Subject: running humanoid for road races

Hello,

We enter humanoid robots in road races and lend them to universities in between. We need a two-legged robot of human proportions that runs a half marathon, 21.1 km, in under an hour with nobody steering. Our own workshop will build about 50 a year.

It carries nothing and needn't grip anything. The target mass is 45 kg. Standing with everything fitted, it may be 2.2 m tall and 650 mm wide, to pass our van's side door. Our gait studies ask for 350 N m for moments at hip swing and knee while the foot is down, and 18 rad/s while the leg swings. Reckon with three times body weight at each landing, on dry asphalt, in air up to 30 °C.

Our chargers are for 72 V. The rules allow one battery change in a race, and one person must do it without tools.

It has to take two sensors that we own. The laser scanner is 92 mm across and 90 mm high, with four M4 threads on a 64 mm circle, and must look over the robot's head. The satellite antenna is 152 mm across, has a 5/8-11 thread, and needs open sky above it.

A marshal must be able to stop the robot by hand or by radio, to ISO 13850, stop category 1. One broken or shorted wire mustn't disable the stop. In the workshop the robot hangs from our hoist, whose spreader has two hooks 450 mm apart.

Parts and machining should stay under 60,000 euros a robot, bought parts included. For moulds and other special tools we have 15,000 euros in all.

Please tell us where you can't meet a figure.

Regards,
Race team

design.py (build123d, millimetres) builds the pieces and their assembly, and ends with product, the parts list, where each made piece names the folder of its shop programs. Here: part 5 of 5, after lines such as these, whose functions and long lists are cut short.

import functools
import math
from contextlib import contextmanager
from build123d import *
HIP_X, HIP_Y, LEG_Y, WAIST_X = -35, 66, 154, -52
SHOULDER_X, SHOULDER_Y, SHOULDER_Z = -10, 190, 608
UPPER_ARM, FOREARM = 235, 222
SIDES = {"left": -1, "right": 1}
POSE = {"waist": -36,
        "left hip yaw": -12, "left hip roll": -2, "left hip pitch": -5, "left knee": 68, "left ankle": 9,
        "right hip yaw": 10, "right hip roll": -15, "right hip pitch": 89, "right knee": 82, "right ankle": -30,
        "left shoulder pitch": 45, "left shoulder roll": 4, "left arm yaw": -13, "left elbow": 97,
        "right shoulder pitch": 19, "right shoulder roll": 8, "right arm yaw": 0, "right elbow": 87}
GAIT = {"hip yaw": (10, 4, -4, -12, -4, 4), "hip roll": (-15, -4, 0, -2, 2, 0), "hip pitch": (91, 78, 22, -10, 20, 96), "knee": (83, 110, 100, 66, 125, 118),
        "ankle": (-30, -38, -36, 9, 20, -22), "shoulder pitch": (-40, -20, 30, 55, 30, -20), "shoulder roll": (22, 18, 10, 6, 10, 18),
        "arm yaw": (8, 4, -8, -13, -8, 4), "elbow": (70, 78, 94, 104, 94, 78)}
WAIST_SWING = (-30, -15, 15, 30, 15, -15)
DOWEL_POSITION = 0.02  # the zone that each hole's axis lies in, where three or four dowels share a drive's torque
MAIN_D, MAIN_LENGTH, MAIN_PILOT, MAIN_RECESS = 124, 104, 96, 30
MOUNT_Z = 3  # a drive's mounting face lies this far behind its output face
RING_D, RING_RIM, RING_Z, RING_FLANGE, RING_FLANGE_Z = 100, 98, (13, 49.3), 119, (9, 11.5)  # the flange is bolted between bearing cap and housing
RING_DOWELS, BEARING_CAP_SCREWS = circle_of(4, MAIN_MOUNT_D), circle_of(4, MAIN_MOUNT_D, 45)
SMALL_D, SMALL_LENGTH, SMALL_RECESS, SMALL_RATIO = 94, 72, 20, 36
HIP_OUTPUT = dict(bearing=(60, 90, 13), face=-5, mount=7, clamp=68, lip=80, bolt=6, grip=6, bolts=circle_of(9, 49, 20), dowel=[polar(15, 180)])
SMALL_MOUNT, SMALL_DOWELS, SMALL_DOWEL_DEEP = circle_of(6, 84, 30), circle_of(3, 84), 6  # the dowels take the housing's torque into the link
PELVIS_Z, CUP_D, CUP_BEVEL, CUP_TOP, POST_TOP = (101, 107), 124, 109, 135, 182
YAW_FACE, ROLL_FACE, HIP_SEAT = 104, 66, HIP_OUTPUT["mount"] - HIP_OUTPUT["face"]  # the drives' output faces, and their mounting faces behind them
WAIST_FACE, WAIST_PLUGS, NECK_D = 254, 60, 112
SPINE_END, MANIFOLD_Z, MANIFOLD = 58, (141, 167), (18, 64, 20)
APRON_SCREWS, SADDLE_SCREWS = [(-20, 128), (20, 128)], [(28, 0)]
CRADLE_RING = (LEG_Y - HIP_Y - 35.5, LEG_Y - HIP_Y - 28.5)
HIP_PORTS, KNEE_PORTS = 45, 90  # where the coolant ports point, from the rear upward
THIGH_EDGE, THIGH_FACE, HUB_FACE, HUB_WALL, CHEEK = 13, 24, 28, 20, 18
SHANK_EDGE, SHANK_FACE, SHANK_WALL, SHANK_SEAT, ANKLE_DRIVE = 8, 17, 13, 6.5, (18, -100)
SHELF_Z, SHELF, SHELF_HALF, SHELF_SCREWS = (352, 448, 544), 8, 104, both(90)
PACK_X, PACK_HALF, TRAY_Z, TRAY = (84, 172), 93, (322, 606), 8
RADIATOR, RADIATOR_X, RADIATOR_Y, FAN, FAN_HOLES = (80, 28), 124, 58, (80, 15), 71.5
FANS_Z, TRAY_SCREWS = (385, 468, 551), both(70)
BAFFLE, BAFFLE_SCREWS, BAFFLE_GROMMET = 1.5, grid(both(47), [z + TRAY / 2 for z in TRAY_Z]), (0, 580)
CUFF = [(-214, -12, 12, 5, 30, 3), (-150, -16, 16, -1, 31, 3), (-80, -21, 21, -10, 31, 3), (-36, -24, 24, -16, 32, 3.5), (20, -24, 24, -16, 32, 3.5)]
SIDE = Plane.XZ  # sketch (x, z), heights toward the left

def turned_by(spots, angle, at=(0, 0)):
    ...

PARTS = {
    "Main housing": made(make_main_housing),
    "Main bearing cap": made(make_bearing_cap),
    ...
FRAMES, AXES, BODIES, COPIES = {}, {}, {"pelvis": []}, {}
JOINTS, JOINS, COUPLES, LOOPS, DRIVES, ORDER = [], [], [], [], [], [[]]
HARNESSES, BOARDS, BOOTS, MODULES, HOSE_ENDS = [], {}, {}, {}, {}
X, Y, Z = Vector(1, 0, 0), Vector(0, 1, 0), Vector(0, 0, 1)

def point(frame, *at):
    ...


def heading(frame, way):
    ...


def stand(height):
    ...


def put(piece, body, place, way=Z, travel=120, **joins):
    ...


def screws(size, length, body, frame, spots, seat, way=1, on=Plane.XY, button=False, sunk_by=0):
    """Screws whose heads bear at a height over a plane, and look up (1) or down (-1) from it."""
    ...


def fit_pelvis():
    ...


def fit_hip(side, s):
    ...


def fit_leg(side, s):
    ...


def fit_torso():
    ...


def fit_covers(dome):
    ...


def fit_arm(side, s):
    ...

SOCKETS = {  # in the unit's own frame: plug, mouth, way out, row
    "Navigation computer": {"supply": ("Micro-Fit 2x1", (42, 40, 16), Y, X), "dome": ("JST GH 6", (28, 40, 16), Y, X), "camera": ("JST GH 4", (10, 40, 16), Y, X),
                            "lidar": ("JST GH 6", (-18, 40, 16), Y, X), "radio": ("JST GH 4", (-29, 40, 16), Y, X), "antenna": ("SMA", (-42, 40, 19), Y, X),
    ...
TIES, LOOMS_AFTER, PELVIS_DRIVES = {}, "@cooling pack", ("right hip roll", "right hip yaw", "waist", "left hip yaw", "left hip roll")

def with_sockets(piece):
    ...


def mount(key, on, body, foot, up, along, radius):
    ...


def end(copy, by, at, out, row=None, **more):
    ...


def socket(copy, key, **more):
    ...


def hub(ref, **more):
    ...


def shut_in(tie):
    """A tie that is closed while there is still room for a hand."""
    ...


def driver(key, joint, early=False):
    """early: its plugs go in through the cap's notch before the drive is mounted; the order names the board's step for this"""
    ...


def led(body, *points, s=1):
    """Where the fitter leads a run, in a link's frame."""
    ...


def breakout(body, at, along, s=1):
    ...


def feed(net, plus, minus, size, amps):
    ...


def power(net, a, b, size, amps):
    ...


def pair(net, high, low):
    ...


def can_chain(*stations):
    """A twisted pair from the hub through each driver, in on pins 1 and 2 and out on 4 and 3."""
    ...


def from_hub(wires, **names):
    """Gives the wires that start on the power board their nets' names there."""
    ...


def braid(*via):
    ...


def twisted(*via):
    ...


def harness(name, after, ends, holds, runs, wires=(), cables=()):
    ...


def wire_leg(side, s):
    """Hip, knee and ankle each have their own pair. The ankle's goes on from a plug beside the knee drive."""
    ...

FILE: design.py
def wire_pelvis():
    """Each of the five drives has its own fuse and its own pair."""
    ends = {"hub": hub("J7", out=heading(FRAMES["waist"], -Z)), "hub can": hub("J8"), **driver("waist", "waist", True), "imu can": socket("Inertial sensor-1", "bus", after="Inertial sensor-1")}
    holds = {"wall": TIES["waist", "Rear wall", "pelvis"], "guard": TIES["waist", "Pump guard", "pelvis"], "block": TIES["manifold"]}
    runs = [["hub", 45, "wall"], twisted("hub can", 55, "wall"), braid("wall", 115, *led("waist", (60, 20, 290)), "guard"),
            braid("guard", 310, *led("waist", (165, 20, 268)), *led("pelvis", (130, 20, 200)), "block"),
            ["block", 130, *led("pelvis", (20, 40, 195), (-12, 62, 190)), "waist"], twisted("block", 145, *led("pelvis", (20, 40, 195), (-12, 62, 190)), "waist can"),
            twisted("block", 175, *led("pelvis", (30, 19, 180), (-25, 10, 150), (-65, 0, 145)), "imu can")]
    wires = feed("+12VI", ("hub can.3", "imu can.3"), ("hub can.4", "imu can.4"), "AWG26", 0.1)
    for side, s in SIDES.items():
        yaw, roll, pelvis = f"{side} hip yaw", f"{side} hip roll", functools.partial(led, "pelvis", s=s)
        ends |= driver(yaw, yaw) | driver(roll, roll)
        holds |= {f"{side} cap": TIES[yaw], f"{side} tail": TIES[yaw, "Yaw bracket", "tail"]}
        runs += [braid("block", 145 - 15 * s, *led("pelvis", (44, 20 * s, 194)), *pelvis((8, 35, 194), (0, 58, 190)), f"{side} cap"),
                 [f"{side} cap", 65, *pelvis((62, 66, 186)), yaw], twisted(f"{side} cap", 65, *pelvis((58, 66, 186)), f"{yaw} can"),
                 braid(f"{side} cap", 190, *pelvis((80, 66, 180)), *led(yaw, (95, -18, 115)), f"{side} tail"),
                 [f"{side} tail", 140, *led(yaw, (136, 45, 80), (133, 68, 45)), roll], twisted(f"{side} tail", 145, *led(yaw, (136, 45, 80), (133, 62, 42)), f"{roll} can")]
    for k, joint in enumerate(PELVIS_DRIVES, 1):
        wires += feed(f"VW{k}>VBUS", (f"hub.{k + 5}", f"{joint}.2"), (f"hub.{k}", f"{joint}.1"), "AWG16", 8)
    wires += can_chain("hub", "left hip yaw", "left hip roll", "right hip yaw", "right hip roll", "waist", "imu")
    harness("Pelvis", LOOMS_AFTER, ends, holds, runs, from_hub(wires, CANH="WH", CANL="WL"))


def wire_arm(side, s):
    """The loom hangs from the shoulder, and is threaded through each link as the arm is built; the order lays it in one step"""
    pitch, roll, yaw, elbow = joints = [f"{side} {axis}" for axis in ("shoulder pitch", "shoulder roll", "arm yaw", "elbow")]
    torso, tag, wires = functools.partial(led, "waist", s=s), side[0].upper() + "A", []
    for k, (a, b) in enumerate(zip(["hub"] + joints, joints)):
        pins = [(f"{a}.{n + 4 * (k > 0)}", f"{b}.{n}") for n in (1, 2, 3, 4)]
        wires += feed("V" + tag, *pins[:2], "AWG22", 2 - 0.4 * k) + pair(tag, *pins[2:])
    harness(f"{side.title()} arm", LOOMS_AFTER, {"hub": hub("J9" if s < 0 else "J10"), **{joint: socket(MODULES[joint], "bus", fitted_in_place=True, after=MODULES[joint]) for joint in joints}},
            {"chest": breakout("waist", (SHOULDER_X, 66, SHOULDER_Z), Y, s), "saddle": TIES[pitch, "Shoulder bracket", "back"], "armpit": breakout(roll, (24, 0, -40), X)},
            [braid("hub", 120, *torso((50, 58, 574), (10, 42, 600)), "chest"), ["chest", 32, pitch],
             braid("chest", 155, *torso((SHOULDER_X, 120, SHOULDER_Z)), *led(pitch, (2, -38, 0), (26, -33.5, 0), (37, -32, 12)), "saddle"),
             ["saddle", 48, *led(pitch, (41, 0, 18)), roll], braid("saddle", 100, *led(pitch, (38, 14, 8)), *led(roll, (39, 6, -30)), "armpit"), ["armpit", 37, yaw],
             braid("armpit", 250, *led(roll, (2, 0, -50), (0, 0, -90)), *led(yaw, (0, 0, -118), (0, -14, -140), (0, -18, -190), (0, -46, -212)), elbow)], wires)

def wire_torso():
    torso, computer, after = functools.partial(led, "waist"), "Navigation computer-1", LOOMS_AFTER
    for k, z in enumerate(SHELF_Z[1::-1]):
        harness(f"Pack lead {k + 1}", after, {"pack": end(f"Battery socket-{2 - k}", "solder", (0, 84, 12), Y, X, pitch=12), "hub": hub(f"J{k + 1}", keyed="numbered label")}, {},
                [["pack", 125 + 60 * k, *torso((5, 116, z + 25), (45, 120, 495 - 30 * k)), "hub"]], power(f"PACK{k + 1}", "pack", "hub", "AWG10", 25))
    buses = ("RL", "W", "RA", "LA", "LL")
    harness("Controller link", after, {"hub": hub("J11"), "unit": socket("Motion controller-1", "hub")}, {"wall": TIES["waist", "Rear wall", "controller"], "shelf": shut_in(TIES["low shelf"])},
            [["hub", 50, "wall"], braid("wall", 90, *torso((35, -16, 330)), "shelf", 105, *torso((-62, -18, 328)), "unit")],
            feed("+12VA", ("hub.1", "unit.1"), ("hub.8", "unit.8"), "AWG22", 0.7) + [["RUN", "hub.7", "unit.7", "AWG26 blue silicone", 0.01]]
            + [w for k, bus in enumerate(buses, 2) for w in pair(bus, (f"hub.{k}", f"unit.{k}"), (f"hub.{k + 7}", f"unit.{k + 7}"))])
    harness("Computer supply", after, {"hub": hub("J12", out=heading(FRAMES["waist"], Z)), "unit": socket(computer, "supply")}, {"shelf": shut_in(TIES["top shelf"])},
            [twisted("hub", 110, *torso((45, -28, 568)), "shelf", 105, *torso((-64, -34, 570)), "unit")],
            feed("+12VA", ("hub.1", "unit.1"), ("hub.2", "unit.2"), "AWG20", 2.3))
    for name, key, unit, kind, way in (("Ethernet link", "link", "Motion controller-1", "Ethernet", [90, *torso((-77, 72, 465), (-77, 70, 430))]), ("Camera lead", "camera", "Chest camera-1", "USB", [32]),
                                       ("Dome lead", "dome", "Dome sensor-1", "Ethernet", [125, *torso((-66, -30, 585), (-54, -14, 622)), "plate", 110, *torso((-6, 0, 655), (-10, 0, 700))])):
        harness(name, after, {"computer": socket(computer, key), "unit": socket(unit, key)}, {"plate": shut_in(TIES["waist", "Top plate", key])} if "plate" in way else {}, [["computer", *way, "unit"]],
                cables=[{"kind": f"{kind} cable", "d": 2.8, "from": "computer", "to": "unit", "amps": 0.3}])
    mast = {"lidar": ("Mast lidar-1", "Ethernet cable"), "radio": ("Link radio-1", "USB cable"), "antenna": ("Antenna-1", "coax")}
    harness("Mast", after, {**{key: socket(unit, key) for key, (unit, _) in mast.items()}, **{f"{key} port": socket(computer, key) for key in mast}},
            {"fork": breakout("waist", (-40, 34, 584), X), "deck": TIES["waist", "Mast deck", "mast"], "under": breakout("waist", (99, 22, 715), Z)},
            [*([f"{key} port", 75, *torso((-68, 32, 580)), "fork"] for key in mast), braid("fork", 275, *torso((60, 28, 584), (84, 27, 590), (104, 26, 610), (104, 24, 660)), "under"),
             ["under", 90, *torso((70, 8, 742)), "lidar"], braid("under", 53, "deck"), ["deck", 95, "radio"], ["deck", 185, *torso((78, 0, 850)), "antenna"]],
            cables=[{"kind": kind, "d": 2.8, "from": f"{key} port", "to": key, "amps": 0.3} for key, (_, kind) in mast.items()])
    harness("Stop loop", after, {"hub": hub("J16"), "button": end("Stop button-1", "solder", (0, 0, -24), -Z, Y, pitch=3), "radio": socket("Stop receiver-1", "stop")},
            {"fork": breakout("waist", (70, 40, 594), Z), "baffle": shut_in(TIES["waist", "Air baffle", "stop"])},
            [twisted("hub", 60, "fork"), twisted("fork", 90, "button"), braid("fork", 55, *torso((72, 24, 608)), "baffle", 150, *torso((84, -27, 592), (103, -26, 610), (100, -22, 645)), "radio")],
            [[net, a, b, f"AWG26 {colour} silicone", 0.01] for net, a, b, colour in (  # neighbouring pins belong to different loops, so that a short between them stops the robot
                ("+12VS", "hub.4", "button.1", "red"), ("STOPA", "button.3", "radio.3", "orange"), ("LOOPA", "radio.5", "hub.1", "yellow"),
                ("GND", "hub.3", "button.2", "black"), ("STOPB", "button.4", "radio.2", "grey"), ("LOOPB", "radio.4", "hub.6", "blue"))]
            + feed("+12VS", ("hub.5", "radio.1"), ("hub.2", "radio.6"), "AWG26", 0.05))
    buttons = {key: end(f"Push button-{k}", "solder", (0, 0, -14), -Z, X, pitch=4) for k, key in enumerate(("reset", "start"), 1)}
    harness("Button lead", after, {"hub": hub("J18"), **buttons}, {"fork": breakout("waist", (58, 44, 590), Z)}, [twisted("hub", 48, "fork"), twisted("fork", 105, "reset"), twisted("fork", 90, "start")],
            [w for k, key in enumerate(buttons) for w in feed(key.upper(), (f"hub.{2 * k + 1}", f"{key}.1"), (f"hub.{2 * k + 2}", f"{key}.2"), "AWG26", 0.01)])
    harness("Brake lead", after, {"hub": hub("J17"), "resistor": end("Brake resistor-1", "lead", (0, 32.5, 12), Y, X, pitch=8)}, {"baffle": shut_in(TIES["waist", "Air baffle", "brake"])},
            [["hub", 125, *torso((62, 0, 578), (PACK_X[0], *BAFFLE_GROMMET), (100, 0, 560)), "baffle", 62, "resistor"]],
            [[net, f"hub.{pin}", f"resistor.{pin}", "AWG14 white silicone", 6] for pin, net in ((1, "BRAKE"), (2, "VBRAKE"))])
    harness("Pump lead", after, {"hub": hub("J13"), "pump": end("Pump-1", "lead", (-22, 0, -20), -X, Y, pitch=2)}, {"wall": TIES["waist", "Rear wall", "pump"]},
            [["hub", 55, "wall"], ["wall", 85, *torso((60, 0, 312)), "pump"]], feed("+12VB", ("hub.1", "pump.1"), ("hub.2", "pump.2"), "AWG22", 1.5))
    for k, (side, s) in enumerate(SIDES.items()):
        fans = {f"fan {n + 1}": {"on": f"Fan-{3 * k + n + 1}", "by": "lead", "at": torso((RADIATOR_X - FAN[0] / 2, s * (RADIATOR_Y + (RADIATOR[1] + FAN[1]) / 2), z + 25))[0], "out": heading(FRAMES["waist"], -X),
                                 "row": heading(FRAMES["waist"], Y), "pitch": 1.5} for n, z in enumerate(FANS_Z)}
        harness(f"{side.title()} fans", after, {"hub": hub(f"J{14 + k}"), **fans}, {"upper": TIES[side, FANS_Z[2]], "lower": TIES[side, FANS_Z[1]]},
                [twisted("hub", 105, *torso((62, s * 36, 580)), "fan 3"), twisted("hub", 90, *torso((68, s * 42, 574)), "upper"), twisted("upper", 70, "fan 2"), twisted("upper", 86, "lower", 70, "fan 1")],
                [w for n, fan in enumerate(fans) for w in feed("+12VB", (f"hub.{2 * n + 1}", f"{fan}.1"), (f"hub.{2 * n + 2}", f"{fan}.2"), "AWG24", 0.17)])


def hose(name, a, length, way, b, after=None):
    harness(name, after, {"a": a, "b": b}, {}, [["a", length, *way, "b"]], cables=[{"kind": "black PU hose 8x6", "d": 8, "from": "a", "to": "b"}])


def plumb():
    """Pump, supply manifold, the four jackets side by side, return manifold, both radiators in turn, reservoir."""
    torso = functools.partial(led, "waist")
    hose("Supply hose", HOSE_ENDS["pump"], 290, torso((200, 0, 280)) + led("pelvis", (150, 0, 195)), HOSE_ENDS["supply", "main"])
    hose("Return hose", HOSE_ENDS["return", "main"], 340, led("pelvis", (145, -10, 170)) + torso((175, -70, 230), (145, -62, 270)), HOSE_ENDS["left", "inlet"])
    hose("Radiator bridge", HOSE_ENDS["left", "outlet"], 200, torso((109, -40, 262), (120, 40, 262)), HOSE_ENDS["right", "inlet"], "Upper tray-1")
    hose("Reservoir hose", HOSE_ENDS["right", "outlet"], 135, torso((140, 54, 285), (147, 21, 266), (149, -12, 285)), HOSE_ENDS["reservoir"], "Upper tray-1")
    for side, s in SIDES.items():
        roll, hip, knee = (f"{side} {axis}" for axis in ("hip roll", "hip pitch", "knee"))
        for line, z in (("supply", 170), ("return", 145)):
            hose(f"{side.title()} hip {line}", HOSE_ENDS[line, hip], z + 160, led("pelvis", (135, 35, z - 10), s=s) + led(roll, (145, 45, 80), (100, 58, 38), (55, 50, 40)), HOSE_ENDS[hip, line])
            hose(f"{side.title()} knee {line}", HOSE_ENDS[line, knee], 490, led("pelvis", (125, 70, z - 5), s=s) + led(roll, (130, 120, 70)) + led(hip, (70, 88, 85)), HOSE_ENDS[knee, line])


def jacket_flow(joint):
    """The coolant is water with inhibited glycol"""
    inlet, outlet = (HOSE_ENDS[joint, line]["at"] - 3 * HOSE_ENDS[joint, line]["out"] for line in ("supply", "return"))
    return {"of": "water", "bar": 0.5, "in": inlet, "out": outlet}


def lay_out():
    stand(-stand(0))
    fit_pelvis()
    mount("manifold", "Manifold-2", "pelvis", (SPINE_END + 9, 22, MANIFOLD_Z[1] + MANIFOLD[2] - 3), Z, X, 6)
    for k, (side, s) in enumerate(SIDES.items()):
        mount(f"{side} hip yaw", f"Small cap-{k + 1}", "pelvis", (24, s * HIP_Y, YAW_FACE - HIP_OUTPUT["face"] + SMALL_LENGTH), Z, X, 4)
    put("Pelvis saddle", "pelvis", FRAMES["pelvis"])
    screws(3, 10, "pelvis", FRAMES["pelvis"], SADDLE_SCREWS, POST_TOP + 4)
    for side, s in SIDES.items():
        fit_hip(side, s)
    for k, (side, s) in enumerate(SIDES.items()):
        fit_leg(side, s)
        mount(f"{side} knee", f"Cooling jacket-{k + 3}", f"{side} hip pitch", (MAIN_D / 2, 83, 0), X, Y, 5)
    fit_covers(fit_torso())
    for k, z in enumerate(SHELF_Z[:2]):
        put("Battery", "waist", FRAMES["waist"] * Pos(SHOULDER_X, 0, z + SHELF), -Y, 220, snap=f"Battery shelf-{k + 2}")
    for side, s in SIDES.items():
        fit_arm(side, s)
        wire_leg(side, s)
        wire_arm(side, s)
    wire_pelvis()
    wire_torso()
    plumb()


def stride(phase):
    angles = {f"{side} {axis}": row[(phase + 3 * (s < 0)) % 6] for side, s in SIDES.items() for axis, row in GAIT.items()} | {"waist": WAIST_SWING[phase % 6]}
    return {name: angle - POSE[name] for name, angle in angles.items()}


def close_positions():
    """The circles of dowel holes between the drives and their links, which are checked on the measuring machine."""
    ankle = turned_by(SMALL_DOWELS, 90, ANKLE_DRIVE)
    circles = {"Main bearing cap": (RING_DOWELS, MOUNT_Z + 1, Plane.XY), "Ring gear": (RING_DOWELS, RING_FLANGE_Z[0] + 1, Plane.XY),
               "Hip cradle": (turned_by(RING_DOWELS, HIP_PORTS, (HIP_X, 0)), CRADLE_RING[0] + 1, SIDE),
               "Small housing": (SMALL_DOWELS, MOUNT_Z + 1, Plane.XY), "Waist housing": (turned_by(SMALL_DOWELS, WAIST_PLUGS), WAIST_FACE, Plane.XY)}
    for side, s in SIDES.items():
        circles[f"{side.title()} thigh outer"] = RING_DOWELS, -s * (HUB_FACE - 1), Plane.XY
        circles[f"{side.title()} shank inner"] = ankle, s * (SHANK_FACE - 1), Plane.XY
    return {piece: {"features": [{"at": on.from_local_coords((*p, height)), "position": DOWEL_POSITION} for p in spots]} for piece, (spots, height, on) in circles.items()}


def copies(piece):
    shape = with_sockets(piece) if piece in SOCKETS else PARTS[piece][0]()
    return [place * shape for place in COPIES[piece]]


if __name__ == "__main__":
    lay_out()
    assembly = Compound(children=[
        *copies("Main housing"),  # Main housing
        *copies("Main bearing cap"),  # Main bearing cap
        *copies("Cooling jacket"),  # Cooling jacket
        *copies("Main flange"),  # Main flange
        *copies("Main clamp ring"),  # Main clamp ring
        *copies("Ring gear"),  # Ring gear
        *copies("Slow planet gear"),  # Slow planet gear
        *copies("Fast planet gear"),  # Fast planet gear
        *copies("Slow planet pin"),  # Slow planet pin
        *copies("Fast planet pin"),  # Fast planet pin
        *copies("Slow planet washer"),  # Slow planet washer
        *copies("Fast planet washer"),  # Fast planet washer
        *copies("Planet carrier"),  # Planet carrier
        *copies("Sun gear"),  # Sun gear
        *copies("Thrust button"),  # Thrust button
        *copies("Gear cover"),  # Gear cover
        *copies("Pinion shaft"),  # Pinion shaft
        *copies("Main rotor shaft"),  # Main rotor shaft
        *copies("Main rotor hub"),  # Main rotor hub
        *copies("Main end shield"),  # Main end shield
        *copies("Main encoder rod"),  # Main encoder rod
        *copies("Main driver board"),  # Main driver board
        *copies("Main cap"),  # Main cap
        *copies("Small housing"),  # Small housing
        *copies("Small flange"),  # Small flange
        *copies("Small clamp ring"),  # Small clamp ring
        *copies("Hip housing"),  # Hip housing
        *copies("Hip flange"),  # Hip flange
        *copies("Hip clamp ring"),  # Hip clamp ring
        *copies("Encoder hub"),  # Encoder hub
        *copies("Main plug boot"),  # Main plug boot
        *copies("Small plug boot"),  # Small plug boot
        *copies("Small rotor shaft"),  # Small rotor shaft
        *copies("Small rotor hub"),  # Small rotor hub
        *copies("Small end shield"),  # Small end shield
        *copies("Small encoder rod"),  # Small encoder rod
        *copies("Small driver board"),  # Small driver board
        *copies("Small cap"),  # Small cap
        *copies("Pelvis"),  # Pelvis
        *copies("Waist housing"),  # Waist housing
        *copies("Yaw bracket"),  # Yaw bracket
        *copies("Hip cradle"),  # Hip cradle
        *copies("Manifold"),  # Manifold
        *copies("Pelvis apron"),  # Pelvis apron
        *copies("Pelvis saddle"),  # Pelvis saddle
        *copies("Left thigh outer"),  # Left thigh outer
        *copies("Right thigh outer"),  # Right thigh outer
        *copies("Left thigh inner"),  # Left thigh inner
        *copies("Right thigh inner"),  # Right thigh inner
        *copies("Left drive guard"),  # Left drive guard
        *copies("Right drive guard"),  # Right drive guard
        *copies("Knee crank"),  # Knee crank
        *copies("Knee rod"),  # Knee rod
        *copies("Knee crank pin"),  # Knee crank pin
        *copies("Knee rod pin"),  # Knee rod pin
        *copies("Knee bearing ring"),  # Knee bearing ring
        *copies("Knee pin"),  # Knee pin
        *copies("Knee pin cap"),  # Knee pin cap
        *copies("Left shank outer"),  # Left shank outer
        *copies("Right shank outer"),  # Right shank outer
        *copies("Left shank inner"),  # Left shank inner
        *copies("Right shank inner"),  # Right shank inner
        *copies("Shank disc"),  # Shank disc
        *copies("Ankle guard"),  # Ankle guard
        *copies("Ankle crank"),  # Ankle crank
        *copies("Ankle rod"),  # Ankle rod
        *copies("Ankle crank pin"),  # Ankle crank pin
        *copies("Ankle rod pin"),  # Ankle rod pin
        *copies("Ankle pin"),  # Ankle pin
        *copies("Ankle pin cap"),  # Ankle pin cap
        *copies("Foot clevis"),  # Foot clevis
        *copies("Foot plate"),  # Foot plate
        *copies("Sole plate"),  # Sole plate
        *copies("Sole"),  # Sole
        *copies("Sole sleeve"),  # Sole sleeve
        *copies("Torso base"),  # Torso base
        *copies("Front wall"),  # Front wall
        *copies("Rear wall"),  # Rear wall
        *copies("Battery shelf"),  # Battery shelf
        *copies("Power board"),  # Power board
        *copies("Shoulder plate"),  # Shoulder plate
        *copies("Top plate"),  # Top plate
        *copies("Mast stud"),  # Mast stud
        *copies("Dome bracket"),  # Dome bracket
        *copies("Left chest shell"),  # Left chest shell
        *copies("Right chest shell"),  # Right chest shell
        *copies("Left eye lens"),  # Left eye lens
        *copies("Right eye lens"),  # Right eye lens
        *copies("Left back shell"),  # Left back shell
        *copies("Right back shell"),  # Right back shell
        *copies("Belly shell"),  # Belly shell
        *copies("Rump shell"),  # Rump shell
        *copies("Hood"),  # Hood
        *copies("Face plate"),  # Face plate
        *copies("Lower tray"),  # Lower tray
        *copies("Upper tray"),  # Upper tray
        *copies("Air baffle"),  # Air baffle
        *copies("Pump guard"),  # Pump guard
        *copies("Backpack case"),  # Backpack case
        *copies("Carrying handle"),  # Carrying handle
        *copies("Mast deck"),  # Mast deck
        *copies("Mast truss"),  # Mast truss
        *copies("Mast stay"),  # Mast stay
        *copies("Mast post"),  # Mast post
        *copies("Antenna dish"),  # Antenna dish
        *copies("Ground plane"),  # Ground plane
        *copies("Shoulder bracket"),  # Shoulder bracket
        *copies("Upper arm"),  # Upper arm
        *copies("Elbow bracket"),  # Elbow bracket
        *copies("Forearm blade"),  # Forearm blade
        *copies("Left pauldron"),  # Left pauldron
        *copies("Right pauldron"),  # Right pauldron
        *copies("Left arm cover"),  # Left arm cover
        *copies("Right arm cover"),  # Right arm cover
        *copies("Forearm cover"),  # Forearm cover
        *copies("Arm tip"),  # Arm tip
        *copies("Main stator"),  # Main stator
        *copies("Main rotor"),  # Main rotor
        *copies("Small stator"),  # Small stator
        *copies("Small rotor"),  # Small rotor
        *copies("Reducer ring"),  # Reducer ring
        *copies("Reducer carrier"),  # Reducer carrier
        *copies("Reducer sun"),  # Reducer sun
        *copies("Main bearing outer"),  # Main bearing outer
        *copies("Main bearing inner"),  # Main bearing inner
        *copies("Small bearing outer"),  # Small bearing outer
        *copies("Small bearing inner"),  # Small bearing inner
        *copies("Hip bearing outer"),  # Hip bearing outer
        *copies("Hip bearing inner"),  # Hip bearing inner
        *copies("Bearing 6901 outer"),  # Bearing 6901 outer
        *copies("Bearing 6901 inner"),  # Bearing 6901 inner
        *copies("Bearing 6800 outer"),  # Bearing 6800 outer
        *copies("Bearing 6800 inner"),  # Bearing 6800 inner
        *copies("Slow needle cage"),  # Slow needle cage
        *copies("Needle cage"),  # Needle cage
        *copies("Sun thrust washer"),  # Sun thrust washer
        *copies("Shaft seal"),  # Shaft seal
        *copies("Jacket O-ring"),  # Jacket O-ring
        *copies("Rotor encoder magnet"),  # Rotor encoder magnet
        *copies("Output encoder magnet"),  # Output encoder magnet
        *copies("Elbow fitting"),  # Elbow fitting
        *copies("Straight fitting"),  # Straight fitting
        *copies("Knee needle bearing"),  # Knee needle bearing
        *copies("Knee crank bearing"),  # Knee crank bearing
        *copies("Crank needle bearing"),  # Crank needle bearing
        *copies("Crank inner ring"),  # Crank inner ring
        *copies("Knee thrust washer"),  # Knee thrust washer
        *copies("Knee rod bearing outer"),  # Knee rod bearing outer
        *copies("Knee rod bearing inner"),  # Knee rod bearing inner
        *copies("Ankle rod bearing outer"),  # Ankle rod bearing outer
        *copies("Ankle rod bearing inner"),  # Ankle rod bearing inner
        *copies("Knee circlip"),  # Knee circlip
        *copies("Ankle circlip"),  # Ankle circlip
        *copies("Ankle bush"),  # Ankle bush
        *copies("Module case"),  # Module case
        *copies("Module output"),  # Module output
        *copies("Inertial sensor"),  # Inertial sensor
        *copies("Battery"),  # Battery
        *copies("Battery socket"),  # Battery socket
        *copies("Tie mount"),  # Tie mount
        *copies("Gap pad"),  # Gap pad
        *copies("Lock nut M4"),  # Lock nut M4
        *copies("Board spacer"),  # Board spacer
        *copies("Navigation computer"),  # Navigation computer
        *copies("Motion controller"),  # Motion controller
        *copies("Chest camera"),  # Chest camera
        *copies("Dome sensor"),  # Dome sensor
        *copies("Mast lidar"),  # Mast lidar
        *copies("Antenna"),  # Antenna
        *copies("Grommet"),  # Grommet
        *copies("Antenna bolt"),  # Antenna bolt
        *copies("Stop button"),  # Stop button
        *copies("Stop button nut"),  # Stop button nut
        *copies("Push button"),  # Push button
        *copies("Push button nut"),  # Push button nut
        *copies("Lifting eye"),  # Lifting eye
        *copies("Brake resistor"),  # Brake resistor
        *copies("Stop receiver"),  # Stop receiver
        *copies("Link radio"),  # Link radio
        *copies("Radiator"),  # Radiator
        *copies("Fan"),  # Fan
        *copies("Pump"),  # Pump
        *copies("Reservoir"),  # Reservoir
        *copies("Filler plug"),  # Filler plug
        *copies("Pump insert"),  # Pump insert
        *copies("Port insert"),  # Port insert
        *copies("Cap screw M3x8"),  # Cap screw M3x8
        *copies("Dowel 4x12"),  # Dowel 4x12
        *copies("Dowel 5x10"),  # Dowel 5x10
        *copies("Button screw M3x6"),  # Button screw M3x6
        *copies("Cap screw M3x12"),  # Cap screw M3x12
        *copies("Cap screw M4x14"),  # Cap screw M4x14
        *copies("Button screw M4x12"),  # Button screw M4x12
        *copies("Cap screw M5x16"),  # Cap screw M5x16
        *copies("Cap screw M4x16"),  # Cap screw M4x16
        *copies("Cap screw M3x10"),  # Cap screw M3x10
        *copies("Cap screw M6x18"),  # Cap screw M6x18
        *copies("Dowel 5x14"),  # Dowel 5x14
        *copies("Dowel 5x16"),  # Dowel 5x16
        *copies("Button screw M3x10"),  # Button screw M3x10
        *copies("Button screw M5x20"),  # Button screw M5x20
        *copies("Diamond pin"),  # Diamond pin
        *copies("Cap screw M4x20"),  # Cap screw M4x20
        *copies("Cap screw M5x14"),  # Cap screw M5x14
        *copies("Cap screw M4x12"),  # Cap screw M4x12
        *copies("Button screw M3x12"),  # Button screw M3x12
        *copies("Button screw M5x12"),  # Button screw M5x12
        *copies("Button screw M6x12"),  # Button screw M6x12
        *copies("Dowel 3x8"),  # Dowel 3x8
        *copies("Button screw M4x10"),  # Button screw M4x10
        *copies("Button screw M3x8"),  # Button screw M3x8
        *copies("Cap screw M3x6"),  # Cap screw M3x6
        *copies("Cap screw M3x20"),  # Cap screw M3x20
        *copies("Button screw M3x20"),  # Button screw M3x20
        *copies("Button screw M4x16"),  # Button screw M4x16
        *copies("Cap screw M4x10"),  # Cap screw M4x10
        *copies("Cap screw M4x50"),  # Cap screw M4x50
    ])

    product = {
        "name": "Running humanoid robot",
        "yearly": 50,
        "pieces": {name: entry if "bought" in entry else {"folder": name.lower().replace(" ", "_"), **entry} for name, (_, entry) in PARTS.items() if name in COPIES},
        "bodies": BODIES, "joins": JOINS, "joints": JOINTS, "loops": LOOPS, "couples": COUPLES, "drives": DRIVES, "order": ORDER[0],
        # The drives' ratings are the motors' torques times the ratio, less 5 to 7% in the gears. Full torque comes in stance and full speed in swing, not both at once.
        # 72 V: two 19-cell packs (80 V when full), each through AWG10, a 25 A fuse and a pack switch, then through two stop switches in series on the power board to
        #   each hip pitch and knee driver (16 A, AWG12); each ankle, hip yaw, hip roll and waist driver (8 A, AWG16); each arm (3 A, AWG22): four modules.
        #   The drives' fuses are slow: each bears its drive at its rating without end, and twice its own current for seconds.
        # What the drives give back charges the packs. Only with the packs switched off or full does the chopper lead it into the resistor between the radiators, from 85 V on.
        # A hip pitch or knee driver gives its winding 37 A rms without end, and 100 A rms (150 A at the crest at most) for a second: six 300 A transistors, 3.5 mm terminals.
        #   That current circulates in bridge and winding; the driver holds what it takes from the bus to 16 A rms, and to 32 A for that second.
        # Each driver feeds its motor by three soldered terminals, and reads the rotor's and the output's magnet. There are no holding brakes.
        # 12 V A, 3.3 A: motion controller, inertial sensor, and the computer, which feeds camera, both lidars, link radio and antenna.
        # 12 V B, 3.3 A: pump, six fans, and two stop loops, each through a contact of the button and one of the radio receiver, which opens without supply or signal.
        #   An open loop tells the controller, drops its latch, and opens its own stop switch a second later. Only the reset button sets the latches again,
        #   and only after the board's supervisor has seen each switch open.
        # Five CAN buses (legs, pelvis, arms) run from the controller through the power board, and along each limb from plug to plug.
        # Power wires are silicone-insulated, and bear their fuses. The 120 ohm resistor in each bus's last plug isn't drawn
        "harnesses": HARNESSES,
        "tolerances": close_positions(),
        "tools": [{"on": f"Arm tip-{k + 1}", "at": point(place, 0, sum(CUFF[0][3:5]) / 2, -FOREARM), "payload_kg": 0} for k, place in enumerate(COPIES["Arm tip"])],  # no hands: the arms swing for balance
        "balances": True,
        "show": [{"move": stride(phase), "seconds": 0.5, "steady": True} for phase in range(1, 13)],
        "spec": {"grams": 45000, "volts": 72,
                 "flows": [jacket_flow(f"{side} {axis}") for side in SIDES for axis in ("hip pitch", "knee")]},
    }
